We rent out equipment for SMT lines, and the thing customers keep asking for is a magazine loader for the head of the line. It takes a full magazine and feeds its boards one at a time into the next machine. Ours go from site to site and get used by people who have never seen them before, so they have to survive knocks, rough handling and boards that jam. We'd want 200 a year.

The magazines are the standard 460 x 400 x 563 mm racks with 50 slots at 10 mm pitch, up to 25 kg loaded. Boards are 50 to 330 mm wide and up to 455 long. They leave at 900 mm above the floor, plus or minus 20, and the handshake with the next machine is SMEMA. That machine takes up the whole exit end, so full magazines go in and empties come out at the other end. One full magazine waiting and one empty parked is enough. I need a board every 6 seconds and a magazine change in under 40. A stuck board must never be pushed with more than 60 N. If the power fails, a loaded magazine has to stay where it is. The customer's own people should be able to reset the board width in five minutes.

Floor space is 1,600 mm along the line by 950 deep. For transport it should be no taller than 1,400 and weigh under 170 kg. Sites give us 220 V single phase, and we can draw 300 W. Shop air is 5 to 6 bar.

## Design

## What the magazine asks for

A full magazine weighs 25 × 9.81 = 245 N. Its slots span 49 × 10 = 490 mm, so either the magazine or the pusher must move at least that far. I move the magazine, because the boards must leave at one height.

I allow 35 kg for the platform that carries it. The lift then moves 60 kg, or 590 N.

## Two decks on one side of a lift

| Choice | Taken | Rejected, and why |
|---|---|---|
| Magazine path | Full deck below, empty deck above, both left of the lift | Decks in line: 810 + 570 + 721 = 2,101 mm, over the 1,600 limit, and the exit end is taken |
| Lift drive | Ball screw, lead 10 | Belt hoist on a 40 mm pulley: 590 × 0.02 = 11.8 N m to drive and brake, against 0.94 on the screw |
| Lift guides | Two shafts in the front cabinet | Shafts front and rear: less bending, but they stand in the open well and need seats aligned across the weldment |
| Pusher | Air cylinder with its own regulator | Belt-driven rod: needs a motor, a guide and a torque limit to do what low air pressure does |

The decks are 710 mm apart. The top slot meets the pusher after 101 mm of lift and the lowest after 591. The lift therefore rises through the whole magazine and carries on to the upper deck with the empty.

## Lifting 60 kg from one side

One screw turn is one slot. A 20:30 belt drives the screw from a NEMA 34 stepper. At 100 mm/s the screw needs 590 × 0.01 / (2π × 0.9) = 1.04 N m, which is 0.7 at the motor. The motor gives 1.5 N m at that speed, 900 rpm.

A 2.5 N m spring-applied brake is keyed to the foot of the screw. It holds the load's 0.94 N m even if the belt breaks.

The load hangs 305 mm behind the shafts, which makes 590 × 0.305 = 180 N m at most. The yokes are 131 mm apart, so each bushing takes 180 / 0.131 / 2 = 690 N.

Shaft bending sets the diameter. With a full magazine at its first slot, 30 mm shafts lean M(L² − 3ab)/(3EIL) = 1.6 mrad, and the far edge of a 330 mm board drops about 0.75 mm. The arms add about 0.2. The outlet's ledge lies 1 mm below the slot, and a ramp catches edges up to 3 mm lower still. Shafts of 20 mm would lean five times as far and use up nearly all of that.

## Moving magazines between decks

Each deck has two plastic chains on nylon wear strips, driven by a 15 W gearmotor. A full magazine held against a stop slips on the chains (0.25), and the chains slip on their strips (0.2). That takes 0.45 × 245 × 0.0305 = 3.4 N m, and the gearmotor gives 4.1.

A pin holds the next magazine back on the lower deck until the lift is ready.

## One board, pushed gently

The tip is 11 mm across and travels between the boards above and below. At 1.3 bar the 20 mm bore pushes with 314 mm² × 0.13 = 41 N. The 8 mm rod buckles at π²EI/(4L²) ≈ 250 N, so even 6 bar through a failed regulator (188 N) won't fold it.

A stuck board must be spared those 188 N too, so a relief valve sits on the pusher valve. A 0.8 mm one-way restrictor in the regulator's inlet has 0.5 mm², and at 0.2 l/s for each mm² and bar it passes at most 0.5 × 0.2 × 7 = 0.7 l/s from 6 bar (7 absolute). The relief valve lets that much out below 1.9 bar. The moving rod needs only 0.22 l/s.

The pusher must act on the middle of the board, and one edge of the board always lies at the front. Going from 50 to 330 mm wide therefore moves it (330 − 50)/2 = 140 mm. A handwheel and a ball screw of 4 mm lead do this in 35 turns. Each end of the travel has a collar on both guide rods, so the slide stops square.

A jam in the top slot would tip a magazine that was loaded with only a few boards: 41 × 0.524 = 21 N m against 7 × 9.81 × 0.23 = 16. So the platform clamps the magazine at its top as well as its base.

## Materials and processes at 200 a year

| Pieces | Material | Process | What it asks of the shape |
|---|---|---|---|
| Six deck beams | 6063-T6 | Own extrusion, sawn, milled | One section with shelf, slots and guide lip; 4.15 m a machine, 830 m a year |
| Posts, clamp columns, bridge, outlet rail | 6063-T6 | Sawn slotted profile | M6 slot nuts |
| Cabinet sides, door, hood | DC01 | Laser, fold, weld, powder | Open corner reliefs, pressed-in nuts |
| Base rails and plate | S235 | Sawn tube; laser and mill | Plate machined before it is welded |
| Top plate, yokes, carriage, arms | 6061-T6 | Laser or saw, then mill | Related seats bored in one set-up |
| Guide shafts | Hardened shaft steel | Bought ground, ends machined | Threaded ends |
| Screw housings | C45 | Turned | Spigot and bore in one chucking |
| Brackets | S235 | Laser and fold | Flush studs |

Screws, bushings, motors, brake, cylinders, valves and controls are bought.

## Lines that must follow the motion

The platform's cables and tubes run in an energy chain on a post behind the cabinet's left edge. The upper deck's lines come down a sleeve. The pusher's lines hang in saddles with slack for the whole width range.

The stop button, the door switch or a limit switch drops one contactor. That cuts the motors, closes the brake and vents the air. Only the start button brings it back.

## Building and servicing it

1. Weld the base. The sides are set from a jig that stands in the shaft seats.
2. Lower in the carriage with screw and shafts, then fit top plate, motor and belt.
3. Bolt on the platform, then the decks with their brackets and posts.
4. Add outlet, panel, hood and door.

Peeled shims under the top plate and 8 mm screw holes in it take up the welding error. Deck covers come loose with four screws each; the upper one carries the pusher's lines. The upper drive chain is reached through a hatch under its box.

## Check against the brief

The model doesn't yet have the lift well's guards and light curtains, nor the sprocket covers called for below.

| Target | Verdict |
|---|---|
| 1,600 x 950 floor space | Met as drawn: 1,427 x 839 over outlet blocks, screw heads and feet. Not shown with the well's guards and light curtains, which must be laid out to fit |
| 1,400 high for transport | Met: 1,243 to the stop button, lift down and the well's tall guards off; the clamp bridge rises to 1,635 in work |
| Under 170 kg | To be tested: the parts add up to about 165 kg without the guards that the lift well needs, so weigh the first one with them; whatever they add beyond 5 kg must be saved elsewhere |
| Board every 6 s | To be tested: 2 × 585/300 + 0.1 = 4.0 s plus handshake, if the cylinder reaches 300 mm/s on 1.3 bar |
| Change under 40 s | Met: conveyors 17.5 s, lift 9.3 s, clamps about 1 s, together 28 s |
| 60 N on a stuck board | To be tested: the steady push is 41 N, and 50 N at 1.6 bar. If the regulator fails, or its knob is turned up to 2 bar (63 N), the relief valve opens at 1.7 bar and keeps the line below 1.9: 314 × 0.19 = 60 N. Prove that with the regulator held open on 6 bar; the knock of the moving rod must be measured |
| Holds on power failure | Met: 2.5 against 0.94 N m; the clamps lose their air, but the magazine stands level on stopped chains |
| 900 ± 20 outlet | Met: ledge at 911 as set; the feet cover 880 to 920 |
| Boards 50 to 330 wide, 455 long | Met: 140 mm of adjustment; the tip ends 31 mm past the magazine |
| Width reset in 5 minutes | To be tested: 35 turns, plus one outlet block that needs a key |
| SMEMA | Met: a 14-pin socket takes the standard's plug, where a 4-pin M16 one would need an adapter lead. It sits on the cabinet's left side: the outlet blocks keep the next machine only 40 mm off, too little for that plug |
| 25 kg magazine, 50 slots | Met at the lift: 0.7 of 1.5 N m at its motor, slots served from 101 to 591 of 710 mm. To be tested at the conveyors: 3.4 of 4.1 N m, on assumed friction |
| One full waiting, one empty parked | Met: decks of 810 and 721 mm for a 460 mm magazine |
| Air at 5 to 6 bar | Met: clamps and stopper run on 5 bar, the pusher on 1.3 |
| Knocks and rough handling | To be tested on the first machine |
| First-time users | To be tested with people who have never seen the machine |
| 200 a year | Not shown: the processes are chosen for it, but the hours each machine takes must be worked out |
| 220 V single phase, 300 W | Supply met: one 220 V plug feeds the gearmotors and both power supplies. Draw to be tested: the lift does 59 W of work and the controls take 50 W; motor losses must be measured |

Weak spots:
- **Open well:** safe guarding is missed. The lift well is open, and so are the chain sprockets from the well and from below. Magazines pass freely, but so can hands, and a risk assessment at each site won't stop them. Before release the well needs fixed guards that reach out along both decks, with light curtains that let only magazines through and stand far enough out for the lift to stop before a hand gets there. The lift's stopping time must be measured to set that distance, and the guards laid out to fit within the 1,600 mm. Tabs on the deck covers close the wedge between each chain and its conveyor's end from 21 mm to 4; the sprockets' open sides and undersides still need covers. Guards above 1,400 mm must come off for transport.
- **Conveyor torque:** the margin is only 1.2, so dirty wear strips could stall a full magazine. Before release the friction must be measured on dirty strips. If it leaves too little, a 60:1 gearhead in place of the 50:1 gives 4.1 × 60/50 = 4.9 N m, and a magazine change then takes about 31 s.
- **Base plate:** it must stay flat within 0.1 mm through welding. The first frame has to prove that.

design.py (build123d, millimetres) builds the pieces and their assembly, and ends with product, the parts list, where each made piece names the folder of its shop programs. Its other words: bodies: what moves as one, the first standing still; joins: how the copies of a body hold; joints: a tree, each at 0 in the pose drawn; stops: copies that meet at the end of a range; loops: pins that close a linkage; couples: gears, screws, belts and cables; cables: drawn only; order: each copy with the way it comes from, and how far; show: about six seconds of the product at work; bends: pressed aside as the other moves; carries: the load of its use; yearly: how many are made in a year; spec: the ratings, loads, sizes and flows of such a product; drives: what moves each axis; tools: tool points with their payload. Part 1 of 5:

FILE: design.py
"""PCB magazine feeder for 460 x 400 x 563 racks: two chain decks, a ball-screw lift and an air pusher.

x runs with the boards from the cabinet's left side, y back from the middle of the decks, z up from the floor.
"""
import math
from collections import defaultdict
from contextlib import contextmanager

from build123d import *


X, Y, Z = Vector(1, 0, 0), Vector(0, 1, 0), Vector(0, 0, 1)
ORIGIN = (0, 0, 0)
BOTH = FRONT, REAR = -1, 1
HAND = {FRONT: "front", REAR: "rear"}
CUT = Mode.SUBTRACT
LEAD_IN, FIT = 0.5, 0.008  # journals are k5
PITCH = {3: 0.5, 4: 0.7, 5: 0.8, 6: 1, 8: 1.25, 10: 1.5, 16: 2}
CORE = {3: 2.5, 4: 3.3, 5: 4.2, 6: 5, 8: 6.8, 10: 8.5, 16: 14}
CLEAR = {3: 3.4, 4: 4.5, 5: 5.5, 6: 6.6, 8: 9, 10: 11}
CLINCH, STANDOFF_D = {3: 4.2, 4: 5.4, 5: 6.4, 6: 8.7}, 7.1  # holes for the nuts that give sheet its threads
KEYS = {12: (4, 2.5, 1.8), 14: (5, 3, 2.3)}  # DIN 6885 A on these shafts: width, depth in the shaft and in the hub
KEY_L = 18

# Frame and cabinet
WIDTH = 570
MID = WIDTH / 2
DOOR_Y, SEAM_Y, BACK_Y = -505, -467, -265
WALL_EDGE_Y, WALL_Y, WALL_TOP = 278, 313, 1020
SKIRT_Z, SILL_Z, HOOD_Z, TOP_Z = 115, 185, 1040, 1215
SHEET, THIN, PLATE = 2, 1.5, 8
CORNER_R, DOOR_GAP, DOOR_TOP = 18, 2, 1036
FRONT_FLANGE, BACK_FLANGE = 35, 22
RELIEF, CORNER_GAP = 2 * SHEET + 1, 0.2  # corners of folded boxes stay open at their bends
BROW_Z, SLOPE, NAPE_Z = 1152, 36, 1110  # the hood's back ends behind the lift guard
CREASE_Y = DOOR_Y + THIN + (TOP_Z - BROW_Z) / math.tan(math.radians(SLOPE))
SLOPE_PLANE = Plane((MID, DOOR_Y + THIN, BROW_Z), X, Z.rotate(Axis.X, SLOPE))
SCREEN_UP, SCREEN_CUT = 57, (132, 80)
STOP_BUTTON, START_BUTTON, BUTTON_HOLE = (72, -340), (240, -340), 22.4  # IEC 60947-5-1 22 mm holes
HOOD_SCREWS = [(-292, 1064), (-435, 1064)]
VENT_Z, VENT_W, VENT_END, VENT_WRAP = [168 + 30 * k for k in range(5)], 6, 80, 30
PULL_AT, PULL_CUT, PULL_LIP = (83, 570), (40, 100), 14
HINGE_Z, HINGE_PITCH, HINGE_T, HINGE_SINK = (310, 870), 58, 6, 2.5  # on the right side
HINGE_PLATE = (4, 16, 160)
HINGE_Y, HINGE_FRAME_Y, HINGE_DOOR_Y = SEAM_Y - DOOR_GAP / 2, -453, -479
CATCH_X, CATCH_Z, CATCH_PITCH, DOOR_SWITCH_Z, DOOR_MAGNET_T = 26, (420, 760), 44, 975, 6
SPARE_Z = (738, 856)
EXIT_SCREW_Y, EXIT_SCREW_Z = (-274, 292), (250, 533, 701, 881)
EXIT_TOP, RIB_Z, RIB = 900, 452, (30, 3)
AIR_UNIT_AT, AIR_SCREW_UP, AIR_OUT = (-375, 312), (35, 50), (-32, -61, -22)
G1_8 = (9.7, 0.907)  # ISO 228 port: diameter and pitch
FITTINGS = {"Speed controller": (5, 10, 22, 9, 16), "Speed controller G1_8": (G1_8[0], 14, 27, 11, 20)}  # thread, body, height, socket up and out
COIL_AT, PLUG_AT = (-388, 128), (-26, -312, 88)
GLAND_AT, LOOM_ENTRY, LOOM_HOLE = (-358, 188), (-345, 135), 24
SOCKET_AT, SOCKET_HOLE, SOCKET_PITCH = (-410, 450), 28, 27  # on the left side, where the 14-pin plug has room
TUBE, TUBE_WALL = 40, 2
BASE_Z = SKIRT_Z + TUBE
BASE_TOP = BASE_Z + PLATE
INNER_Y = (SEAM_Y + 2 * SHEET, BACK_Y - 8)
FOOT_X, FOOT_Y, BOSS_D, BOSS_RIM = (75, WIDTH - 75), (-400, WALL_Y - SHEET - TUBE / 2), 25, 4
HEAD_Z, HEAD_T, HEAD_SCREW_X, HEAD_SCREW_Y = 1114, 4, 28, (-435, -300)
SHIM, HEAD_HOLE = 2, 8  # the guide shafts alone place the top plate; peeled shims and wide holes take up the welded frame's error
ANGLE_Z = HEAD_Z - SHIM
HOOD_SOCKET_AT, HOOD_SOCKET_SCREWS, BASE_DUCT = Vector(140, -390, HEAD_Z + PLATE), 44, ((105, 360), -359, 40, 36)
FLOOR_HOLE, FLOOR_HOLE_D, ROOF_HOLE = (390, -364), 32, (72, -390)
DOOR_AXIS, DOOR_OPEN = Axis((WIDTH + HINGE_T, HINGE_Y, BASE_TOP), Z), 110
STAY_PIVOT, STAY_PIN, STAY, STAY_NECK = Vector(450, -484, BASE_TOP), Vector(330, -450, BASE_TOP), (22, 3), (10, 5.5)

# Slotted profile, 30 series with slot 8
CELL, SLOT_MOUTH, SLOT_ROOM, SLOT_LIP, SLOT_DEPTH = 30, 8.2, 16.5, 2, 9
BOLT_GRIP = CELL - SLOT_DEPTH - 0.5

# Conveyors: each is drawn from the drive end of its beams' underside
DECK_HALF, BEAM_H, BEAM_WEB, GUIDE_LIP = 210, 120, 14, 9
FLANGE_W, FLANGE_H, SHELF_W, SHELF_Z, SHELF_CUT = 36, 11, 46, 76, 82  # the beams' inner side
RETURN_Z, WEAR_T = (19, 22), 1  # the ledge under the chain's return run, and the wear strip under its top run
LIP_Z, FLARE = 95, (30, 4)  # the guide lips open out where a magazine comes in off another conveyor
BEAM_SLOTS, BEAM_SLOT_DEPTH = (37, 83), 11
AXLE_END, AXLE_Z, ACCESS_D, ACCESS_DEPTH, TENSION = 43, 60, 20, 6, 6
LINK, CHAIN_R, CHAIN_H, CHAIN_W, CHAIN_IN = 12.7, 37, 12.7, 20, 25  # 40P plastic chain
CHAIN_Y = DECK_HALF - CHAIN_IN
WEB_Y = DECK_HALF - BEAM_WEB
GUIDE_Y = DECK_HALF - GUIDE_LIP
LINKS = {"lower": 57, "upper": 50, "lift": 36}
LENGTH = {deck: count * LINK + 2 * AXLE_END for deck, count in LINKS.items()}
END_X = {"lower": -3, "upper": -3, "lift": 551}
DECK_Z = {"lower": 190, "upper": 900, "lift": 190}
END_SCREWS = [(7, 6), (29, 6), (GUIDE_LIP / 2, 112)]
PASS_Z, STOP_Z, STOP_T = 90, 107, 3
COVER_T, COVER_Z, COVER_TAB = 2, 92, 16
COVER_SCREW_IN, COVER_SCREW_END = 42, 135  # the covers are screwed down from above, beside the chains
EYE_X = {"lower": -105, "upper": 105 - LENGTH["upper"], "lift": -105}
EYE_PITCH, EYE_W, EYE_LENS, EYE_Z = 25.4, 11, 8, 80
SHAFT_D, COLLAR_D, JOURNAL_D, FLAT, FLAT_L, HUB_D, HUB_Y = 17, 12.5, 10, 0.5, 10, 28, 167
IDLER_SEAT, BEARING_SEAT = CHAIN_IN - BEAM_WEB - 3, 21.99  # a 6900 bearing is pressed in
MOTOR_Z, MOTOR_OFFSET, MOTOR_BOLTS, MOTOR_GRIP, MOTOR_BOSS = 54, 15, 58, 50, 30
PINION_TEETH, DRIVE_CENTRES, PINION_R, PINION_TIP, PINION_HUB = 19, 130.2, 19.29, 20.85, 9  # 60 links of 25H chain
WHEEL_OUT, MOTOR_EARTH = {"lower": 28, "upper": 22, "lift": 28}, (35, 0, -40)
MOTOR_SHAFT_X = -AXLE_END - math.sqrt(DRIVE_CENTRES ** 2 - (AXLE_Z - MOTOR_Z) ** 2)
MOTOR_X = MOTOR_SHAFT_X - MOTOR_OFFSET
INNER_MOTOR_Y, OUTER_MOTOR_Y = -60, -250
GUARD_T, GUARD_D, GUARD_X, GUARD_Z, GUARD_SCREW_X = 1.2, 30, (-202, -14), (20, 88), (-140, -76)
TIE_T, CROSS_W, CROSS_SCREWS, MOTOR_PLATE_SCREWS = 6, 80, 56, 30
BOX_X, BOX_TIP_Y, BOX_Z, BOX_SCREW_X = (-297, -239, -55, -17), -227, (11, 101), (-283, -252)
BOX_EARTH_AT, HATCH_X, HATCH_Y, LID_SCREWS = (-212, -230), (-175, -95), -240, [(-184, -225), (-86, -225)]  # under the box
BRACKET_T, BRACKET_Y, BRACKET_REACH = 3, 298, 67
STUD_Y, STUD_Z, SHELF_SCREW_X = 287, (30, 95), (-47, -16)
SLEEVE_AT, SLEEVE_D, BEAM_WAY = (-22, 252), 16, (-13, 18.5, 12)
GAP_SCREW_Y, GAP_SCREW_Z, GAP_EYE_Y, GAP_EYE_Z, GAP_ARM_T = (243, 254), 55, 219, 165, 5
UPPER_EYE_Z = 102  # the upper gap beam passes between the ends of the beams, at the magazine's base plate
REFLECTOR, REFLECTOR_Y = (26, 20, 5), 230  # it faces that beam from a tab of the upper rear bracket
STOPPER_AT, STOP_PIN_D, PIN_GUIDE = (SHELF_SCREW_X[1], -138), 12, 25
POST_X, POST_Z, POST_TOP, FOOT_PLATE_T, POST_NUT_Z = -688, 146, 992, 16, 82
STRIP_X = {"lower": (-655, -4), "upper": (-655, -315)}

# Width setting and pusher
WIDTH_X, WIDTH_Z, WIDTH_LEAD, WIDTH_RANGE = -400, 885, 4, (-50, 90)
BAR_L, BAR_T, BAR_H, BAR_SCREWS, LOCK_IN = 510, 16, 30, 190, 5.5
ROD_D, ROD_SPAN, ROD_SEAT = 12, 214, 3
WIDTH_SEAT = 15.99  # a 688 bearing is pressed in
SLIDE_X, SLIDE, WIDTH_NUT_BOLTS, SLIDE_FLANGE = (-304, 345), 30, 32, 6
PUSH_Y, PUSH_Z, PUSH_STROKE, MOUNT_T, MOUNT_W, MOUNT_SCREWS = -95, 915, 585, 5, 36, 16
PUSH_BORE, PUSH_ROD, BARREL_D, CAP, NOSE_D, NOSE, ROD_OUT, ROD_THREAD = 20, 8, 21.6, (27, 20), 22, 20, 24, 20  # ISO 6432, rod end M8
TIP_D, TIP_L = 11, 28  # it passes between the boards above and below, so that it takes one board only
BARREL = PUSH_STROKE + 62  # 2 shorter than the slide: the rear nut is only run up, and takes up the tolerance
REED_BACK = (42, 28 + PUSH_STROKE)
HANGER_SPAN, HANGER_Y = 60, (-50, -110)  # saddles under the upper cover hold the pusher's lines over the width screw
HANGER_X, HANGER_Z = WIDTH_X + sum(SLIDE_X) / 2, DECK_Z["upper"] + COVER_Z - COVER_T

# Lift
TRAVEL, OVERRUN = DECK_Z["upper"] - DECK_Z["lower"], 8
SCREW_Y, LIFT_LEAD, GUIDE_D, GUIDE_SPAN, GUIDE_SEAT = -305, 10, 30, 150, 4
BUFFER_H, BUSH_D, BUSH_L, BUSH_FLANGE, BUSH_BOLTS = 15, 45, 64, 10, 42.4
YOKE_L, YOKE_Y, YOKE_H, YOKE_SCREWS, YOKE_GROOVE = 380, (-34, 35), 30, (-95, -55, 55, 95), 2
TONGUE, TONGUE_PLAY, HEAD_SINK = (26, 2.5), 0.1, 8.5
YOKE_TOPS = (BASE_TOP + BUFFER_H + OVERRUN + BUSH_L - BUSH_FLANGE, HEAD_Z - BUFFER_H - OVERRUN - TRAVEL - BUSH_FLANGE)
NUT_D, NUT_FLANGE, NUT_BOLTS = 40, 12, [(X * 25.5).rotate(Axis.Z, a) for a in (0, 45, 135, 180, 225, 315)]  # SFU2510, DIN 69051 form B
CARRIAGE_T, CARRIAGE_H = 15, 240
CARRIAGE_Y = SCREW_Y + YOKE_Y[1] - YOKE_GROOVE
ARM_W, ARM_H, ARM_SCREWS = 20, 50, 30
ARM_Z = DECK_Z["lift"] - ARM_H / 2
HOUSING_D, HOUSING_BOLTS, FIXED_H, FLOATING_H = 64, 36, 22, 13
PILOT_D, PILOT_L, PILOT_PLAY = 40, 4, 0.03  # each housing has a spigot in a seat that is bored with those of the guide shafts
BEARING_TOP = HEAD_Z + PILOT_L
BRAKE_D, BRAKE_L, BRAKE_BOLTS, BRAKE_KEY_Z = 64, 34, [(X * 27).rotate(Axis.Z, 90 * k) for k in range(4)], BASE_Z - 12
STEPPER_Y, STEPPER_BOLTS, STEPPER_PILOT = SCREW_Y - 99.7, 69.6, 73  # NEMA 34; 325-5M belt on 20 and 30 teeth
STEPPER_W, STEPPER_FLANGE, STEPPER_L, STEPPER_Z = 86, 10, 80, HEAD_Z + PLATE
SLED, SLED_SCREWS, SLED_TRAVEL = (140, 90), (57, 28), (-2, 8)  # the motor's slide: out to tension the belt, in to take it off
LIFT_PULLEYS, PULLEY_H, LIFT_BELT_Z = (30.7, 46.6), 21, BEARING_TOP + 26
COUNT_Z, STRIP_TIP_X, STRIP_SCREW_X, COUNT_LEAD_Z = 330, 495, 555, DECK_Z["lift"] + 5
DOG_X, LIMIT_X, LIMIT_PAST, LEVEL_PITCH, LEVEL_EAR = 215, 180, 14, 20, 14
LEVEL_Z = [YOKE_TOPS[0] - YOKE_H / 2 + rise for rise in (0, TRAVEL)]
LIMIT_Z = [z + way * LIMIT_PAST for z, way in zip(LEVEL_Z, BOTH)]  # they open 4 past each deck, 4 before the buffers
SHIELD_X, SHIELD_Y, SHIELD_Z, SHIELD_NOTCH = (4, 24, WIDTH - 5), BACK_Y + 13, (BASE_Z + 2, HEAD_Z + 16), ((50, 195), (545, 177))  # the lift guard
SHIELD_SCREW_X, SHIELD_SCREW_Z, SHIELD_FOOT, SHIELD_FOOT_SCREWS = (12, WIDTH - 13), (380, 640, 965), (6, 12), 200
ARM_SLOT, BRUSH = (ARM_W + 6, ARM_Z + ARM_H / 2 + TRAVEL + OVERRUN + 25), (10, 200, 9)  # width and end; the brushes' backing, foot and gap
DRAG_T, DRAG_W, DRAG_ROOM, DRAG_PITCH, DRAG_R, DRAG_LINKS, DRAG_END = 15, 27, 20, 20, 48, 20, 30  # energy chain 10 x 20
DRAG_POST, DRAG_SCREWS, CARRIER_SCREWS = (25, 3, SKIRT_Z + 10), 14, (-35, -19)
DRAG_FIXED = Vector(SHEET + TUBE, -231.5, 250)
DRAG_MOVING = Vector(DRAG_FIXED.X + 2 * DRAG_R - DRAG_T, DRAG_FIXED.Y, DECK_Z["lift"] + BEAM_SLOTS[1] + DRAG_END / 2)
DRAG_TIES = [(k + 0.5) * DRAG_PITCH for k in (0, DRAG_LINKS - 1)]
CLIP, SADDLE, SADDLE_AT, PANEL_SADDLE = (6, 6), (24, 12), (35, -320), (215, 207)  # they keep the lines off all that moves
MANIFOLD_X, MANIFOLD, MANIFOLD_SCREWS, LIP_SCREW_Z = 190, (52, 28, 30), 42, 104
SENSOR_BOX_X, SENSOR_BOX, SENSOR_BOX_SCREWS = 385, (90, 18, 24), 80

# Clamps
COLUMN_Z, BRIDGE_Z = 195, 895
CLAMP_SPAN, CLAMP_Z, CLAMP_STROKE, COMPACT_L, COMPACT_BOLTS, PAD = 150, 105, 10, 38, 32, (14, 8)
TWIN_Y, TWIN_H, TWIN_STROKE, TWIN_OUT, TWIN_SCREWS = 100, 22, 20, 30, (20, 60)
JAW_T, JAW_L, JAW_Z, JAW_OPEN, JAW_SCREWS, FIXED_JAW_Y = 3, 320, 838, 15, 34, -180
COLUMN_SADDLE_Z, BRIDGE_SADDLE_Y = (520, 780), -145  # they keep the top clamp's lines out of the magazine's way

# Magazine and outlet, set for boards 150 wide
MAG_L, MAG_W, MAG_H, MAG_X, MAG_RIM, MAG_POST = 460, 400, 563, -573, 10, 21
MAG_Z = DECK_Z["lower"] + AXLE_Z + CHAIN_R
PAD_GAP = DECK_HALF - PAD[1] - MAG_W / 2
SLOTS, SLOT_PITCH, FIRST_SLOT, MAG_STRIPS = 50, 10, 34, (-165, 0, 165)
MAG_WALL_Z = (FIRST_SLOT - 4, FIRST_SLOT + SLOTS * SLOT_PITCH - 1)
TRACK_W, BOARD_Z = 151, PUSH_Z - 3  # the rod sags 2 as it runs out
OUTLET_L, OUTLET_SCREWS, BLOCK, BLOCK_LEDGE, BLOCK_SCREW = 420, 170, (46, 28, 24), 4, 13
LEDGE_Z, RAMP, TAPER = BOARD_Z - 1, (10, 3), (12, 8, 2.5)  # a board steps down; the ramp lifts a bowed one, the taper centres it
OUTLET_Y, OUTLET_W = PUSH_Y - (GUIDE_Y - MAG_W / 2), TRACK_W + 1  # in line with the clamped magazine
FIRST_LIFT = BOARD_Z - (MAG_Z + FIRST_SLOT + (SLOTS - 1) * SLOT_PITCH)
EXIT_EYE = (PUSH_Y + WIDTH_RANGE[0], EXIT_TOP - CELL - 8)
ON_LIFT = END_X["lift"] - MAG_L / 2 - MAG_X
PARKED = END_X["upper"] - LENGTH["upper"] + MAG_L / 2 - MAG_X

# Electrical panel
PANEL_Y, PANEL_X, PANEL_Z, RAIL_T, RAIL_W = -362, 38, (190, 980), 3, 58
PANEL_SCREW_X, PANEL_SCREW_Z = 45, (240, 490, 880)
TRUNK_X, TRUNK_W, DUCT_Z, DUCT_W, DUCT_D, DUCT_L = 70, 40, (925, 730, 530, 350), 30, 50, 435
DUCT_SLOTS = [105 + 15 * k for k in range(28)]
DIN_Z, DIN_X, DIN_L, DIN_SCREWS = (830, 630, 440), 270, 340, 300  # EN 60715 rail, 35 x 7.5
DRIVER_AT, DRIVER_SCREWS, VALVES_AT, VALVE_SCREWS, VALVE_PITCH = (480, 630), 140, (285, 280), 70, 30
SINGLE_VALVES, REGULATOR_AT, AIR_SCREWS, VALVE_TOP = {"Dump valve": (135, 280), "Pusher valve": (495, 280)}, (453, 280), 22, 46
PRESSURE_PORT = Vector(VALVES_AT[0], PANEL_Y - 11, VALVES_AT[1] - 28)
BLEED_PORT = Vector(0, -20, -10)  # on the pusher valve's front, for the relief valve
EARTH_AT, DOOR_EARTH_AT, HOOD_EARTH_AT, DECK_EARTH_Y, LUG = (-410, 310), (490, -486), Vector(130, BACK_Y, 1170), -150, (19, 0.8)
DEVICES = {  # rail, places along it, (width, height, depth, terminals in a row)
    "Breaker": (0, [127.5], (36, 82, 75, 2)),
    "Contactor": (0, [180], (45, 78, 90, 4)),
    "Control supply": (0, [232.5], (40, 90, 100, 3)),
    "Lift supply": (0, [292.5], (63, 125, 114, 4)),
    "Motor capacitor": (0, [360, 390, 420], (22, 60, 55, 2)),
    "PLC": (1, [240], (175, 90, 83, 22)),
    "Relay": (1, [345 + 15 * k for k in range(6)], (14, 76, 66, 2)),
    "Terminal strip": (2, [172.5], (145, 80, 60, 10)),
    "Signal strip": (2, [352.5], (175, 80, 60, 24)),
}


# ---------------------------------------------------------------- features

def at(point, way=Z, across=None):
    """A place whose z points along way and whose x points along across."""
    if across is None:
        across = Y if abs(Vector(way).X) > 0.9 else X
    return Plane(Vector(point), across, way).location


def square(side, centre=ORIGIN, u=X, v=Y):
    """The corners of a square bolt pattern."""
    return [Vector(centre) + (u * a + v * b) * (side / 2) for a in BOTH for b in BOTH]


def pair(pitch, centre=ORIGIN, along=X):
    return [Vector(centre) + along * (s * pitch / 2) for s in BOTH]


def block(xs, ys, zs, mode=Mode.ADD):
    with Locations(tuple(sum(span) / 2 for span in (xs, ys, zs))):
        Box(*(abs(b - a) for a, b in (xs, ys, zs)), mode=mode)


def rods(d, points, way, length, mode=Mode.ADD):
    with Locations(*[at(p, way) for p in points]):
        Cylinder(d / 2, length, align=(Align.CENTER, Align.CENTER, Align.MIN), mode=mode)


def holes(d, points, way, depth):
    rods(d, points, way, depth, CUT)


def seats(d, points, way, depth):
    """H7 bores with a lead-in."""
    holes(d, points, way, depth)
    with Locations(*[at(p, way) for p in points]):
        Cone(d / 2 + LEAD_IN, d / 2, LEAD_IN, align=(Align.CENTER, Align.CENTER, Align.MIN), mode=CUT)


def blind_taps(d, points, way, depth):
    """Blind threads: the tap drill goes three pitches deeper."""
    holes(d, points, way, depth)
    holes(CORE[d], points, way, depth + 3 * PITCH[d])


def prism(plane, corners, length, mode=Mode.ADD):
    with BuildSketch(plane) as outline:
        Polygon(*corners, align=None)
    extrude(outline.sketch, length, dir=plane.z_dir, mode=mode)


def slab(place, w, h, r, length, mode=Mode.ADD):
    """A rounded rectangle, extruded from a place."""
    with BuildSketch(place) as outline:
        RectangleRounded(w, h, r)
    extrude(outline.sketch, length, mode=mode)


def oblongs(places, between, d, length, mode=CUT):
    with BuildSketch(*places) as outline:
        SlotCenterToCenter(between, d)
    extrude(outline.sketch, length, mode=mode)


def keyseat(d, z):
    """Milled into a shaft along z, from -x."""
    width, depth, _ = KEYS[d]
    oblongs([at((depth - d / 2, 0, z), -X, Z)], KEY_L - width, width, width)


def keyway(d, zs):
    width, _, depth = KEYS[d]
    block((-d / 2 - depth, 0), (-width / 2, width / 2), zs, CUT)


def hexagon(flats, z0, z1, mode=Mode.ADD):
    with BuildSketch(Plane.XY.offset(z0)) as outline:
        RegularPolygon(flats / 2, 6, major_radius=False)
    extrude(outline.sketch, z1 - z0, mode=mode)


def turned(profile):
    """Revolves (radius, z) corners about z."""
    with BuildSketch(Plane.XZ) as half:
        Polygon(*profile, align=None)
    revolve(half.sketch, Axis.Z)


def stepped(start, *steps):
    """A solid of (diameter, end z) steps along z."""
    profile, z = [(0, start)], start
    for d, end in steps:
        profile += [(d / 2, z), (d / 2, end)]
        z = end
    turned(profile + [(0, z)])


def folded(plane, line, t, length, r=None):
    """Bent sheet: one face follows line and the metal lies to its left; the inside radius is r, or one thickness."""
    line, r = [Vector(p) for p in line], r or t
    left = [Z.cross((b - a).normalized()) for a, b in zip(line, line[1:])]
    mitres = [left[0], *((a + b) / (1 + a.dot(b)) for a, b in zip(left, left[1:])), left[-1]]
    other = [p + m * t for p, m in zip(line, mitres)]
    with BuildSketch(plane) as section:
        Polygon(*line, *other[::-1], align=None)
        for k in range(1, len(line) - 1):
            outside, inside = (line[k], other[k]) if left[k - 1].cross(left[k]).Z > 0 else (other[k], line[k])
            fillet(section.vertices().sort_by_distance(inside)[0], r)
            fillet(section.vertices().sort_by_distance(outside)[0], r + t)
    extrude(section.sketch, length, dir=plane.z_dir)


def other_hand(shape, plane):
    with BuildPart() as p:
        add(shape)
        mirror(about=plane, mode=Mode.REPLACE)
    return p.part


def cell_centres(cells):
    return [CELL * (k - (cells - 1) / 2) for k in range(cells)]


def slotted(cells, length):
    """Slotted profile of one to three cells along x, extruded along z."""
    face, mouth, room = CELL / 2, SLOT_MOUTH / 2, SLOT_ROOM / 2
    slot = [(mouth, face), (mouth, face - SLOT_LIP), (room, face - SLOT_LIP), (room, face - 4.5), (3.75, face - SLOT_DEPTH)]
    slot = [(-u, v) for u, v in slot] + slot[::-1]
    void = [(4.75, -13), (4.75, -9.25), (9, -5), (9, 5), (4.75, 9.25), (4.75, 13)]
    centres = cell_centres(cells)
    with BuildSketch() as section:
        RectangleRounded(CELL * cells, CELL, 2)
        with Locations(*[Location((x, 0, 0), a) for x in centres for a in (0, 180)], Location((centres[0], 0, 0), 90),
                       Location((centres[-1], 0, 0), -90)):
            Polygon(*slot, align=None, mode=CUT)
        with Locations(*[(x, 0) for x in centres]):
            Circle(CORE[6] / 2, mode=CUT)
        with GridLocations(CELL * cells - 7, CELL - 7, 2, 2):
            Rectangle(3.4, 3.4, mode=CUT)
        for x in centres[1:]:
            with Locations((x - face, 0)):
                Polygon(*void, *[(-u, -v) for u, v in void], align=None, mode=CUT)
    extrude(section.sketch, length, dir=Z)


def cross_bolts(points):
    """Holes through a slotted profile from its -y face; the heads sink to the slot's floor."""
    mouths = [(x, -CELL / 2, z) for x, z in points]
    holes(CLEAR[6], mouths, Y, CELL)
    holes(11, mouths, Y, CELL - BOLT_GRIP)


# ---------------------------------------------------------------- frame and cabinet

def square_tube(start, way, length):
    slab(at(start, way), TUBE, TUBE, TUBE_WALL + 1, length)
    slab(at(start, way), TUBE - 2 * TUBE_WALL, TUBE - 2 * TUBE_WALL, 1, length, CUT)


def make_base_side_rail():
    with BuildPart() as p:
        square_tube((0, INNER_Y[0], 0), Y, WALL_Y - 2 * SHEET - INNER_Y[0])
        holes(LOOM_HOLE, [(-TUBE / 2, LOOM_ENTRY[0], 0)], X, TUBE)
    return p.part


def make_base_cross_rail():
    half = MID - SHEET - TUBE
    with BuildPart() as p:
        square_tube((-half, 0, 0), X, 2 * half)
        holes(BOSS_D, [(x - MID, 0, TUBE / 2) for x in FOOT_X], -Z, TUBE)
    return p.part


def make_foot_boss():
    r = BOSS_D / 2 - 0.1
    with BuildPart() as p:
        turned([(8, -BOSS_RIM), (15, -BOSS_RIM), (15, 0), (r, 0), (r, TUBE - 1.5), (r - 1, TUBE - 0.5), (8, TUBE - 0.5)])
    return p.part


def make_base_plate():
    """Its origin lies under the lift screw, on its top face."""
    with BuildPart() as p:
        block((TUBE / 2 - MID, MID - TUBE / 2), [y - SCREW_Y for y in INNER_Y], (-PLATE, 0))
        seats(GUIDE_D, pair(2 * GUIDE_SPAN), -Z, GUIDE_SEAT)
        holes(CLEAR[10], pair(2 * GUIDE_SPAN), -Z, PLATE)
        seats(PILOT_D, [ORIGIN], -Z, PLATE)
        holes(6, square(HOUSING_BOLTS), -Z, PLATE)
        holes(4, BRAKE_BOLTS, -Z, PLATE)
        holes(CLEAR[6], [(STAY_PIN.X - MID, STAY_PIN.Y - SCREW_Y, 0)], -Z, PLATE)
        holes(20, [(x - MID, FOOT_Y[0] - SCREW_Y, 0) for x in FOOT_X], -Z, PLATE)
        holes(FLOOR_HOLE_D, [(FLOOR_HOLE[0] - MID, FLOOR_HOLE[1] - SCREW_Y, 0)], -Z, PLATE)
    return p.part


def head_screws(z):
    return [Vector(x, y, z) for x in (HEAD_SCREW_X, WIDTH - HEAD_SCREW_X) for y in HEAD_SCREW_Y]


def sled_screws(centre):
    return [Vector(centre) + Vector(a * SLED_SCREWS[0], b * SLED_SCREWS[1]) for a in BOTH for b in BOTH]


def make_top_plate():
    """Its origin lies on the lift screw, on its underside. It shuts the belt into the hood; the motor hangs through its window."""
    origin, motor = Vector(MID, SCREW_Y, 0), Y * (STEPPER_Y - SCREW_Y)
    with BuildPart() as p:
        block((12 - MID, MID - 12), (DOOR_Y + 8 - SCREW_Y, INNER_Y[1] - SCREW_Y), (0, PLATE))
        seats(GUIDE_D, pair(2 * GUIDE_SPAN), Z, GUIDE_SEAT)
        seats(PILOT_D, [ORIGIN], Z, PILOT_L)
        holes(CLEAR[10], pair(2 * GUIDE_SPAN), Z, PLATE)
        holes(29, [ORIGIN], Z, PLATE)
        holes(CLEAR[6], square(HOUSING_BOLTS), Z, PLATE)
        holes(HEAD_HOLE, [c - origin for c in head_screws(0)], Z, PLATE)
        slab(at(motor + Y * (sum(SLED_TRAVEL) / 2)), STEPPER_W + 2, STEPPER_W + 2 + SLED_TRAVEL[1] - SLED_TRAVEL[0], 4, PLATE, CUT)
        holes(6, sled_screws(motor), Z, PLATE)
        holes(4, pair(HOOD_SOCKET_SCREWS, (HOOD_SOCKET_AT.X - MID, HOOD_SOCKET_AT.Y - SCREW_Y, 0), Y), Z, PLATE)
        holes(LOOM_HOLE, [(ROOF_HOLE[0] - MID, ROOF_HOLE[1] - SCREW_Y, 0)], Z, PLATE)
    return p.part


def make_motor_slide():
    """It carries the lift motor on the top plate, and slides on four screws that are all tightened from above."""
    with BuildPart() as p:
        slab(at(ORIGIN), *SLED, 4, TIE_T)
        holes(STEPPER_PILOT + 0.4, [ORIGIN], Z, TIE_T)
        holes(6, square(STEPPER_BOLTS), Z, TIE_T)
        oblongs([at(c, Z, Y) for c in sled_screws(-Y * (sum(SLED_TRAVEL) / 2))], SLED_TRAVEL[1] - SLED_TRAVEL[0], CLEAR[6], TIE_T)
    return p.part


def side_blank():
    """A cabinet side with its two flanges and the sill that runs back under the decks."""
    folded(Plane.XY.offset(SKIRT_Z), [(BACK_FLANGE, BACK_Y), (0, BACK_Y), (0, SEAM_Y), (FRONT_FLANGE, SEAM_Y)], SHEET, HOOD_Z - SKIRT_Z)
    block((0, BACK_FLANGE), (BACK_Y - 6, BACK_Y), (SKIRT_Z, SILL_Z + 6), CUT)
    block((0, SHEET), (BACK_Y - 6, WALL_EDGE_Y), (SKIRT_Z, SILL_Z))


def hinge_holes(x, y):
    return [c for z in HINGE_Z for c in pair(HINGE_PITCH, (x, y, z), Z)]


def air_unit_screws(x):
    return [(x, AIR_UNIT_AT[0], AIR_UNIT_AT[1] + up) for up in AIR_SCREW_UP]


def socket_screws(x):
    return square(SOCKET_PITCH, (x, *SOCKET_AT), Y, Z)


def catch_screws(y, heights=(*CATCH_Z, DOOR_SWITCH_Z)):
    return [c for z in heights for c in pair(CATCH_PITCH, (CATCH_X, y, z), Z)]


def shield_screws(x, y):
    return [Vector(x, y, z) for z in SHIELD_SCREW_Z]


def make_left_side():
    """The small open holes serve the machine of the other hand."""
    with BuildPart() as p:
        side_blank()
        holes(CORE[4], hinge_holes(0, HINGE_FRAME_Y) + [(0, HINGE_FRAME_Y, z) for z in HINGE_Z], X, SHEET)
        holes(CLEAR[4], [(0, EXIT_SCREW_Y[0], z) for z in EXIT_SCREW_Z[1:] + SPARE_Z], X, SHEET)
        holes(7, [(0, -STUD_Y, DECK_Z[deck] + z) for deck in ("lower", "upper") for z in STUD_Z], X, SHEET)
        holes(CLINCH[4], air_unit_screws(0), X, SHEET)
        holes(16.4, [(0, *GLAND_AT)], X, SHEET)
        holes(SOCKET_HOLE, [(0, *SOCKET_AT)], X, SHEET)
        holes(CLINCH[3], socket_screws(0), X, SHEET)
        holes(LOOM_HOLE, [(0, *LOOM_ENTRY)], X, SHEET)
        holes(CLINCH[3], catch_screws(SEAM_Y), Y, SHEET)
        holes(CLINCH[4], shield_screws(SHIELD_SCREW_X[0], BACK_Y), -Y, SHEET)
    return p.part


def make_right_side():
    with BuildPart() as p:
        side_blank()
        holes(CLEAR[4], hinge_holes(0, HINGE_FRAME_Y), X, SHEET)
        holes(CLINCH[4], [(0, EXIT_SCREW_Y[0], z) for z in EXIT_SCREW_Z], X, SHEET)
        holes(6, [(0, *EARTH_AT)], X, SHEET)
        holes(CLINCH[4], [(WIDTH - x, y, z) for x, y, z in strip_screws(BACK_Y)], -Y, SHEET)
        holes(STANDOFF_D, shield_screws(WIDTH - SHIELD_SCREW_X[1], BACK_Y)[::2], -Y, SHEET)
    return other_hand(p.part, Plane.YZ)


def make_left_head_angle():
    with BuildPart() as p:
        folded(Plane.XZ.offset(-INNER_Y[1]), [(42, 0), (0, 0), (0, HOOD_Z - 30 - ANGLE_Z)], HEAD_T, INNER_Y[1] - INNER_Y[0] - 6)
        holes(CLINCH[6], [(HEAD_SCREW_X - SHEET, y, 0) for y in HEAD_SCREW_Y], -Z, HEAD_T)
        holes(CLINCH[5], [(0, y, z - ANGLE_Z) for y, z in HOOD_SCREWS], X, HEAD_T)
    return p.part


def make_right_head_angle():
    return other_hand(make_left_head_angle(), Plane.YZ)


def make_panel_rail():
    with BuildPart() as p:
        block((SHEET, RAIL_W), (-RAIL_T / 2, RAIL_T / 2), (PANEL_SCREW_Z[0] - 20, PANEL_SCREW_Z[-1] + 20))
        holes(CLINCH[5], [(PANEL_SCREW_X, -RAIL_T / 2, z) for z in PANEL_SCREW_Z], Y, RAIL_T)
    return p.part


def make_rear_wall():
    with BuildPart() as p:
        folded(Plane.XY.offset(SKIRT_Z), [(WIDTH, WALL_EDGE_Y), (WIDTH, WALL_Y), (0, WALL_Y), (0, WALL_EDGE_Y)], SHEET, WALL_TOP - RELIEF - SKIRT_Z)
        folded(Plane.YZ.offset(RELIEF), [(WALL_Y, SKIRT_Z), (WALL_Y, WALL_TOP), (WALL_EDGE_Y, WALL_TOP)], SHEET, WIDTH - 2 * RELIEF)
        flange = (WALL_EDGE_Y, WALL_Y - RELIEF)
        block((SHEET + CORNER_GAP, WIDTH - SHEET - CORNER_GAP), flange, (WALL_TOP - SHEET, WALL_TOP))
        for x in (0, WIDTH - SHEET):
            block((x, x + SHEET), flange, (SKIRT_Z, WALL_TOP))
        holes(7, [(0, STUD_Y, DECK_Z[deck] + z) for deck in ("lower", "upper") for z in STUD_Z], X, SHEET)
        holes(CLINCH[4], [(WIDTH, EXIT_SCREW_Y[1], z) for z in EXIT_SCREW_Z], -X, SHEET)
    return p.part


def make_exit_wall():
    with BuildPart() as p:
        block((0, THIN), (EXIT_SCREW_Y[0] - 8, EXIT_SCREW_Y[1] + 8), (SILL_Z - 10, EXIT_TOP))
        fillet(p.edges().filter_by(Axis.X), 3)
        holes(5, [(0, y, z) for y in EXIT_SCREW_Y for z in EXIT_SCREW_Z], X, THIN)
        holes(CLEAR[6], pair(2 * OUTLET_SCREWS, (0, 0, EXIT_TOP - CELL / 2), Y), X, THIN)
        holes(CLINCH[3], pair(EYE_PITCH, (0, *EXIT_EYE), Y), X, THIN)
    return p.part


def make_exit_rib():
    with BuildPart() as p:
        block((-RIB[1], 0), (BACK_Y + 6, WALL_EDGE_Y - 6), (-RIB[0] / 2, RIB[0] / 2))
    return p.part


def shield_foot_screws(y):
    return pair(SHIELD_FOOT_SCREWS, (MID, y, SKIRT_Z + SHIELD_FOOT[1] / 2))


def make_lift_guard():
    """The cabinet's back: it shuts in carriage, screw and electrics. The arms run in two slots, open below so that it lifts off."""
    (edge, left, right), (low, high) = SHIELD_X, SHIELD_Z
    (left_x, left_z), (right_x, right_z), tongue = *SHIELD_NOTCH, GUIDE_SPAN - ARM_SLOT[0] / 2
    with BuildPart() as p:
        folded(Plane.XY.offset(low), [(edge, BACK_Y), (left, BACK_Y), (left, SHIELD_Y), (right, SHIELD_Y), (right, BACK_Y + 1)], THIN,
               high - RELIEF - low)
        folded(Plane.YZ.offset(left + RELIEF), [(SHIELD_Y + THIN, high - 2 * RELIEF), (SHIELD_Y + THIN, high), (BACK_Y + 0.5, high)], THIN,
               right - left - 2 * RELIEF)
        block((MID - tongue, MID + tongue), (SHIELD_Y, SHIELD_Y + THIN), (SKIRT_Z - 2, low))
        for centre in pair(2 * GUIDE_SPAN, (MID, SHIELD_Y, low)):
            slab(at(centre, Y), ARM_SLOT[0], 2 * (ARM_SLOT[1] - low), 3, THIN, CUT)
        block((0, left_x), (BACK_Y, SHIELD_Y + THIN), (low, left_z), CUT)  # cables pass under both corners
        block((right_x, WIDTH), (BACK_Y, SHIELD_Y + THIN), (low, right_z), CUT)
        holes(5, shield_screws(SHIELD_SCREW_X[0], BACK_Y) + shield_screws(SHIELD_SCREW_X[1], SHIELD_Y)[::2] + shield_foot_screws(SHIELD_Y), Y, THIN)
    return p.part


def make_guard_foot():
    with BuildPart() as p:
        block((SHEET + TUBE, WIDTH - SHEET - TUBE), (-SHIELD_FOOT[0], 0), (SKIRT_Z, SKIRT_Z + SHIELD_FOOT[1]))
        holes(4, shield_foot_screws(0), -Y, SHIELD_FOOT[0])
    return p.part


def drag_screws(end):
    return pair(DRAG_SCREWS, Vector(end) - Z * (DRAG_END / 2), Z)


def make_chain_post():
    """An angle that backs the drag chain's standing leg"""
    leg, wall, foot = DRAG_POST
    end = Vector(0, leg / 2, DRAG_FIXED.Z)
    with BuildPart() as p:
        prism(Plane.XY.offset(foot), [(0, 0), (leg, 0), (leg, wall), (wall, wall), (wall, leg), (0, leg)], end.Z + DRAG_LINKS * DRAG_PITCH - foot)
        holes(4, drag_screws(end) + [end + Z * up for up in DRAG_TIES], X, wall)
    return p.part


def make_chain_carrier():
    """It holds the drag chain's moving end on the lift's front beam"""
    out = DRAG_MOVING.Y + DECK_HALF
    with BuildPart() as p:
        folded(Plane.XY.offset(-DRAG_END), [(0, out - DRAG_W / 2), (0, 0), (CARRIER_SCREWS[0] - 10, 0)], BRACKET_T, DRAG_END)
        holes(CLEAR[6], [(x, 0, -DRAG_END / 2) for x in CARRIER_SCREWS], -Y, BRACKET_T)
        holes(4, drag_screws((0, out, 0)), -X, BRACKET_T)
    return p.part


def make_hood_skirt():
    """Thinner than the cabinet's sides, it goes over the head angles with play."""
    inside, rise = CORNER_R - THIN, math.tan(math.radians(SLOPE))
    with BuildPart() as p:
        folded(Plane.XY.offset(HOOD_Z), [(0, BACK_Y), (0, DOOR_Y), (WIDTH, DOOR_Y), (WIDTH, BACK_Y)], THIN, TOP_Z - HOOD_Z, inside)
        block((CORNER_R, WIDTH - CORNER_R), (DOOR_Y, SEAM_Y), (BROW_Z, TOP_Z), CUT)
        shoulder = BROW_Z + inside * rise
        prism(Plane.YZ, [(DOOR_Y, shoulder), (DOOR_Y + CORNER_R, shoulder), (CREASE_Y, TOP_Z), (DOOR_Y, TOP_Z)], WIDTH, CUT)
        for side in BOTH:  # round each corner the edge climbs with the slope and stays square to the sheet
            sections = []
            for angle in range(0, 91, 15):
                out = (-Y).rotate(Axis.Z, side * angle)
                foot = (MID + side * (MID - CORNER_R), DOOR_Y + CORNER_R, BROW_Z + inside * rise * (1 + out.Y))
                with BuildSketch(Plane(foot, out, out.cross(Z)), mode=Mode.PRIVATE) as section:
                    with Locations((CORNER_R - 1, 10)):
                        Rectangle(6, 20)
                sections.append(section.sketch)
            loft(sections, ruled=True, mode=CUT)
        holes(CLEAR[5], [(0, y, z) for y, z in HOOD_SCREWS], X, WIDTH)
    return p.part


def make_hood_top():
    inside = CORNER_R - THIN
    up = inside / math.cos(math.radians(SLOPE))
    with BuildPart() as p:
        folded(Plane.YZ.offset(THIN), [(BACK_Y, NAPE_Z), (BACK_Y, TOP_Z), (CREASE_Y, TOP_Z), (DOOR_Y + THIN, BROW_Z)], THIN, WIDTH - 2 * THIN)
        with BuildSketch(SLOPE_PLANE):
            with Locations(*[(s * (MID - CORNER_R + inside), 0) for s in BOTH]):
                Rectangle(2 * inside, 2 * up)
            with Locations(*[(s * (MID - CORNER_R), up) for s in BOTH]):
                Ellipse(inside, up, mode=CUT)
            with Locations((0, SCREEN_UP)):
                Rectangle(*SCREEN_CUT)
        extrude(amount=2 * THIN, both=True, mode=CUT)
        holes(BUTTON_HOLE, [(*STOP_BUTTON, TOP_Z), (*START_BUTTON, TOP_Z)], -Z, THIN)
        holes(6, [HOOD_EARTH_AT], -Y, THIN)
    return p.part


def make_door():
    edge = SEAM_Y - DOOR_GAP
    with BuildPart() as p:
        folded(Plane.XY.offset(SKIRT_Z), [(0, edge), (0, DOOR_Y), (WIDTH, DOOR_Y), (WIDTH, edge)], THIN, DOOR_TOP - SKIRT_Z, CORNER_R - THIN)
        for side in BOTH:  # the vents run from the face a little way round each corner
            corner, end = Vector(MID + side * (MID - CORNER_R), DOOR_Y + CORNER_R), MID + side * (MID - VENT_END + VENT_W / 2)
            for z in VENT_Z:
                block((corner.X, end), (DOOR_Y, DOOR_Y + THIN), (z - VENT_W / 2, z + VENT_W / 2), CUT)
            with BuildSketch(Plane.YZ.offset(corner.X)):
                with Locations(*[(DOOR_Y, z) for z in VENT_Z]):
                    Rectangle(4 * THIN, VENT_W)
            revolve(axis=Axis(corner, Z * side), revolution_arc=VENT_WRAP, mode=CUT)
            holes(VENT_W, [(end, DOOR_Y, z) for z in VENT_Z], Y, THIN)
        slab(at((PULL_AT[0], DOOR_Y, PULL_AT[1]), Y), *PULL_CUT, 2, THIN, CUT)
        holes(CLEAR[4], hinge_holes(WIDTH, HINGE_DOOR_Y), -X, THIN)
    return p.part


def door_rib(t):
    block((THIN, WIDTH - THIN), (DOOR_Y + THIN, SEAM_Y - DOOR_GAP), (0, t))
    fillet(edges().filter_by(Axis.Z).group_by(Axis.Y)[0], CORNER_R - THIN)


def make_door_rib():
    with BuildPart() as p:
        door_rib(THIN)
        holes(12, [(STAY_PIVOT.X, STAY_PIVOT.Y, 0)], Z, THIN)  # for the key of the stay's screw
    return p.part


def make_stay_rib():
    with BuildPart() as p:
        door_rib(SHEET)
        holes(6, [(*DOOR_EARTH_AT, 0)], Z, SHEET)
        holes(CLEAR[6], [(STAY_PIVOT.X, STAY_PIVOT.Y, 0)], Z, SHEET)
    return p.part


def make_door_stay():
    """Its origin is the pivot on the door. The far end of its slot stops the open door."""
    hinge, slot = DOOR_AXIS.position, STAY_NECK[0] + 0.4
    shut, opened = ((hinge + (STAY_PIVOT - hinge).rotate(Axis.Z, a) - STAY_PIN).length for a in (0, DOOR_OPEN))
    near, far = shut - 5, opened - (slot - STAY_NECK[0]) / 2
    with BuildPart() as p:
        oblongs([at(X * (far + 4) / 2)], far + 4, *STAY, Mode.ADD)
        oblongs([at(X * (near + far) / 2)], far - near, slot, STAY[1])
        holes(slot, [ORIGIN], Z, STAY[1])
    return p.part


def make_stay_bush():
    with BuildPart() as p:
        stepped(0, STAY_NECK, (18, STAY_NECK[1] + 3))
        chamfer(p.edges().sort_by(Axis.Z)[0], LEAD_IN)
        holes(6, [ORIGIN], Z, STAY_NECK[1] + 3)
    return p.part


def make_hinge_plate():
    """Welded behind each leaf of the hinges, it gives their screws a full thread."""
    with BuildPart() as p:
        Box(*HINGE_PLATE)
        holes(4, pair(HINGE_PITCH, (-HINGE_PLATE[0] / 2, 0, 0), Z), X, HINGE_PLATE[0])
    return p.part


def din_screws(y):
    return [c for z in DIN_Z for c in pair(DIN_SCREWS, (DIN_X, y, z))]


def driver_screws(y):
    return pair(DRIVER_SCREWS, (DRIVER_AT[0], y, DRIVER_AT[1]), Z)


def valve_screws(y):
    return pair(VALVE_SCREWS, (VALVES_AT[0], y, VALVES_AT[1]))


def air_screws(spot, y):
    return pair(AIR_SCREWS, (spot[0], y, spot[1] - 20))


def air_part_screws(y):
    return [c for spot in (*SINGLE_VALVES.values(), REGULATOR_AT) for c in air_screws(spot, y)]


def level_screws(y):
    return [c for x, heights in ((DOG_X, LEVEL_Z), (LIMIT_X, LIMIT_Z)) for z in heights for c in pair(LEVEL_PITCH, (x, y, z + LEVEL_EAR))]


def make_electrical_panel():
    with BuildPart() as p:
        block((PANEL_X, WIDTH - PANEL_X), (0, SHEET), PANEL_Z)
        block((FLOOR_HOLE[0] - 45, FLOOR_HOLE[0] + 45), (0, SHEET), (PANEL_Z[0], PANEL_Z[0] + 75), CUT)
        fillet(p.edges().filter_by(Axis.Y), 3)
        holes(CLEAR[5], [(x, 0, z) for x in (PANEL_SCREW_X, WIDTH - PANEL_SCREW_X) for z in PANEL_SCREW_Z], Y, SHEET)
        holes(CLINCH[4], din_screws(0) + driver_screws(0) + valve_screws(0) + air_part_screws(0), Y, SHEET)
        holes(CLINCH[3], level_screws(0), Y, SHEET)
    return p.part


# ---------------------------------------------------------------- conveyors

def cover_screws(deck):
    return -COVER_SCREW_END, COVER_SCREW_END - LENGTH[deck]


def flare(deck):
    """Where the guide lip's flare begins on the beam's end, and where it runs out."""
    end, way = {"upper": (0, -1), "lift": (-LENGTH[deck], 1)}[deck]
    return (end, GUIDE_LIP - FLARE[1]), (end + way * FLARE[0], GUIDE_LIP)

def beam(deck, side):
    """A chain rail: y runs inward from its outer face."""
    length, shelf = LENGTH[deck], AXLE_Z + CHAIN_R - CHAIN_H - WEAR_T
    drive, idler = (-AXLE_END, 0, AXLE_Z), (AXLE_END - length, 0, AXLE_Z)
    with BuildPart() as p:
        with BuildSketch(Plane.YZ):
            Polygon((0, 0), (FLANGE_W, 0), (FLANGE_W, FLANGE_H), (BEAM_WEB, FLANGE_H), (BEAM_WEB, RETURN_Z[0]), (FLANGE_W, RETURN_Z[0]),
                    (FLANGE_W, RETURN_Z[1]), (BEAM_WEB, RETURN_Z[1]), (BEAM_WEB, SHELF_Z), (SHELF_W, SHELF_Z), (SHELF_W, COVER_Z - COVER_T),
                    (FLANGE_W, COVER_Z - COVER_T), (FLANGE_W, shelf), (BEAM_WEB, shelf), (BEAM_WEB, LIP_Z), (GUIDE_LIP, LIP_Z), (GUIDE_LIP, BEAM_H),
                    (0, BEAM_H), align=None)
            with Locations(*[(SLOT_LIP / 2, z) for z in BEAM_SLOTS]):
                Rectangle(SLOT_LIP, SLOT_MOUTH, mode=CUT)
            with Locations(*[((SLOT_LIP + BEAM_SLOT_DEPTH) / 2, z) for z in BEAM_SLOTS]):
                Rectangle(BEAM_SLOT_DEPTH - SLOT_LIP, SLOT_ROOM, mode=CUT)
            with Locations((BEAM_WEB / 2, BEAM_WAY[1])):
                Rectangle(9, 15, mode=CUT)
            with Locations((ACCESS_DEPTH - 2, AXLE_Z)):
                Rectangle(4, 24, mode=CUT)
            with Locations(*[(0, z) for z in (16, 22, 100, 106)]):  # the fine lines along the outer face
                RegularPolygon(0.5, 4, mode=CUT)
        extrude(amount=-length)
        for start in (-SHELF_CUT, -length):  # room for the sprockets
            block((start, start + SHELF_CUT), (BEAM_WEB, SHELF_W), (RETURN_Z[0], BEAM_H), CUT)
        if deck != "lower":
            mouth, throat = flare(deck)
            prism(Plane.XY.offset(LIP_Z), [mouth, throat, (mouth[0], GUIDE_LIP)], BEAM_H - LIP_Z, CUT)
        holes(ACCESS_D, [drive], Y, BEAM_WEB)
        seats(BEARING_SEAT, [Vector(drive) + Y * BEAM_WEB], -Y, 6)
        holes(ACCESS_D, [idler], Y, ACCESS_DEPTH)
        oblongs([at(idler, Y)], TENSION, CLEAR[6], BEAM_WEB)
        blind_taps(4, [(-length, *c) for c in (END_SCREWS[:2] if deck == "lift" else END_SCREWS)], X, 11)
        holes(4, [(x, COVER_SCREW_IN, SHELF_Z) for x in cover_screws(deck)], Z, COVER_Z - SHELF_Z)
        if side == FRONT:
            blind_taps(3, pair(EYE_PITCH, (EYE_X[deck], SHELF_W, EYE_Z)), -Y, 8)
        if deck == "upper":
            holes(6, [(x, CHAIN_IN, 0) for x in SHELF_SCREW_X], Z, FLANGE_H)
            holes(5, pair(2 * BAR_SCREWS, (WIDTH_X - END_X[deck], BAR_T / 2, 0)), Z, FLANGE_H)
        else:
            holes(CLEAR[5], pair(CROSS_SCREWS, (MOTOR_X, CHAIN_IN, 0)), Z, FLANGE_H)
        if deck == "lower":
            holes(6, [(SHELF_SCREW_X[0], CHAIN_IN, 0)], Z, FLANGE_H)
            holes(CLEAR[6], [(SHELF_SCREW_X[1], CHAIN_IN, 0)], Z, FLANGE_H)
        if deck == "lift":
            blind_taps(4, [(0, *c) for c in END_SCREWS], -X, 11)
            holes(6, pair(2 * GUIDE_SPAN, (MID - END_X[deck], CHAIN_IN, 0)), Z, FLANGE_H)
        if (deck, side) == ("upper", FRONT):
            holes(BEAM_WAY[2], [(BEAM_WAY[0], 0, BEAM_WAY[1])], Y, BEAM_WEB)
        if (deck, side) == ("lift", FRONT):
            for x, pitch in ((MANIFOLD_X, MANIFOLD_SCREWS), (SENSOR_BOX_X, SENSOR_BOX_SCREWS)):
                holes(4, pair(pitch, (x - END_X[deck], 0, LIP_SCREW_Z)), Y, GUIDE_LIP)
        if (deck, side) == ("lift", REAR):
            pads = pair(2 * CLAMP_SPAN, (MID - END_X[deck], 0, CLAMP_Z))
            holes(PAD[0] + 1, pads, Y, GUIDE_LIP)
            holes(4, [c for pad in pads for c in pair(COMPACT_BOLTS, pad)], Y, GUIDE_LIP)
    return p.part if side == FRONT else other_hand(p.part, Plane.XZ)


def make_lower_front_beam():
    return beam("lower", FRONT)


def make_lower_rear_beam():
    return beam("lower", REAR)


def make_upper_front_beam():
    return beam("upper", FRONT)


def make_upper_rear_beam():
    return beam("upper", REAR)


def make_lift_front_beam():
    return beam("lift", FRONT)


def make_lift_rear_beam():
    return beam("lift", REAR)


def end_screws(x, height=BEAM_H):
    return [(x, s * (DECK_HALF - u), z) for s in BOTH for u, z in END_SCREWS if z < height]


def end_plate(sill, t, height=BEAM_H):
    with BuildPart() as p:
        block((0, t), (-DECK_HALF, DECK_HALF), (0, height))
        block((0, t), (-GUIDE_Y, GUIDE_Y), (sill, BEAM_H), CUT)
        fillet(p.edges().filter_by(Axis.X), 2)
        holes(CLEAR[4], end_screws(0, height), X, t)
    return p.part


def make_entry_end_plate():
    return end_plate(PASS_Z, SHEET)


def make_lift_end_plate():
    """It ends below the flared lips."""
    return end_plate(PASS_Z, SHEET, PASS_Z)


def make_stop_end_plate():
    return end_plate(STOP_Z, STOP_T)


def cover_holes(deck):
    return [(x, s * (DECK_HALF - COVER_SCREW_IN), COVER_Z) for x in cover_screws(deck) for s in BOTH]


def cover(deck):
    """A flat sheet that lies on the beams' shelves, 1 clear of each chain."""
    with BuildPart() as p:
        slab(at((-LENGTH[deck] / 2, 0, COVER_Z), -Z), LENGTH[deck] - 2, 2 * (DECK_HALF - FLANGE_W), 2, COVER_T)
        for end in (-1, COVER_TAB + 1 - LENGTH[deck]):  # tabs close the wedge beyond each sprocket, 4 clear of the chain
            for s in BOTH:
                block((end - COVER_TAB, end), (s * 170, s * (CHAIN_Y + CHAIN_W / 2)), (COVER_Z - COVER_T, COVER_Z))
        holes(CLEAR[4], cover_holes(deck), -Z, COVER_T)
        oblongs([at((EYE_X[deck], SHELF_W + EYE_LENS - DECK_HALF, COVER_Z), -Z)], 12, 6, COVER_T)  # window of the magazine sensor
        if deck == "lower":
            holes(STOP_PIN_D + 2, [(*STOPPER_AT, COVER_Z)], -Z, COVER_T)
    return p.part


def make_lower_cover():
    return cover("lower")


def make_upper_cover():
    return cover("upper")


def make_lift_cover():
    return cover("lift")


def shaft_flats(outer):
    """(z, diameter) of the flats for the set screws of the two sprockets and the driven wheel."""
    return [(-HUB_Y, SHAFT_D), (HUB_Y, SHAFT_D),
            (OUTER_MOTOR_Y + WHEEL_OUT["upper"], JOURNAL_D) if outer else (INNER_MOTOR_Y - WHEEL_OUT["lower"], SHAFT_D)]


def drive_shaft(outer):
    """A short collar at each end bears on the bearing's inner ring only."""
    r, c, j, end = SHAFT_D / 2, COLLAR_D / 2, (JOURNAL_D + FIT) / 2, WEB_Y + 7
    start = shaft_flats(outer)[2][0] - FLAT_L / 2 - 1 if outer else -end
    with BuildPart() as p:
        turned([(0, start), (j - 0.5, start), (j, start + 0.5), (j, -WEB_Y), (c, -WEB_Y), (c, 1 - WEB_Y), (r, 1 - WEB_Y), (r, WEB_Y - 1),
                (c, WEB_Y - 1), (c, WEB_Y), (j, WEB_Y), (j, end - 0.5), (j - 0.5, end), (0, end)])
        for z, d in shaft_flats(outer):
            block((d / 2 - FLAT, d), (-r, r), (z - FLAT_L / 2, z + FLAT_L / 2), CUT)
    return p.part


def make_drive_shaft():
    return drive_shaft(False)


def make_upper_drive_shaft():
    return drive_shaft(True)


def make_idler_spacer():
    with BuildPart() as p:
        turned([(5.1, 0), (9, 0), (9, 5), (6.5, 5), (6.5, IDLER_SEAT), (5.1, IDLER_SEAT)])
    return p.part


def make_idler_stud():
    """It stops short of the beam, so that its screw clamps the bearing's inner ring on the spacer."""
    j, neck = JOURNAL_D / 2, IDLER_SEAT + 6
    with BuildPart() as p:
        turned([(3, 0.5), (j - 0.5, 0.5), (j, 1), (j, neck), (6.5, neck), (6.5, neck + 3), (3, neck + 3)])
    return p.part


def make_cross_plate():
    with BuildPart() as p:
        slab(at(ORIGIN), CROSS_W, 2 * WEB_Y - 1, 2, TIE_T)
        holes(5, [c for s in BOTH for c in pair(CROSS_SCREWS, (0, s * CHAIN_Y, 0))], Z, TIE_T)
        oblongs([at(c) for c in pair(MOTOR_PLATE_SCREWS, (0, INNER_MOTOR_Y - PLATE / 2, 0))], TENSION, CLEAR[5], TIE_T)  # they tension the chain
        holes(6, [(0, DECK_EARTH_Y, 0)], Z, TIE_T)
        oblongs([at((0, 60, 0), Z, Y)], 160, 44, TIE_T)  # cooling air for the motor
    return p.part


def guard_screws(y):
    return [Vector(x, y, (AXLE_Z + MOTOR_Z) / 2) for x in GUARD_SCREW_X]


def make_motor_plate():
    """Seat of a 70 mm gearhead, with its four holes on a circle of 82. Its fork straddles the drive shaft and backs the chain guard."""
    foot, top, motor = FLANGE_H + TIE_T, MOTOR_Z + 35, Vector(MOTOR_X, 0, MOTOR_Z)
    with BuildPart() as p:
        block((MOTOR_X - CROSS_W / 2, MOTOR_X + CROSS_W / 2), (-PLATE, 0), (foot, top))
        block((MOTOR_X, GUARD_X[1]), (-PLATE, 0), (foot, top))
        oblongs([at((GUARD_X[1], 0, AXLE_Z), -Y)], 2 * (AXLE_END + GUARD_X[1]) + TENSION, SHAFT_D + 2, PLATE)
        fillet([e for e in p.edges().filter_by(Axis.Y) if abs(e.center().Z - AXLE_Z) > SHAFT_D], 2)
        holes(MOTOR_BOSS + 0.4, [motor + X * MOTOR_OFFSET], -Y, PLATE)
        holes(5, square(MOTOR_BOLTS, motor, v=Z), -Y, PLATE)
        holes(CLEAR[4], guard_screws(0), -Y, PLATE)
        blind_taps(5, pair(MOTOR_PLATE_SCREWS, (MOTOR_X, -PLATE / 2, foot)), Z, 12)
    return p.part


def make_chain_guard():
    """A pan whose rim lies on y = 0. Unscrewed, it slides along the drive shaft and bares the chain."""
    (left, right), (low, high), floor, gap = GUARD_X, GUARD_Z, -GUARD_D, 2 * GUARD_T + 1
    with BuildPart() as p:
        folded(Plane.YZ.offset(left + gap), [(0, high), (floor, high), (floor, low), (0, low)], GUARD_T, right - left - 2 * gap)
        folded(Plane.XY.offset(low + gap), [(left, 0), (left, floor), (right, floor), (right, 0)], GUARD_T, high - low - 2 * gap)
        oblongs([at((-AXLE_END, floor, AXLE_Z), Y)], TENSION, SHAFT_D + 2, GUARD_T)
        holes(STANDOFF_D, guard_screws(floor), Y, GUARD_T)
    return p.part
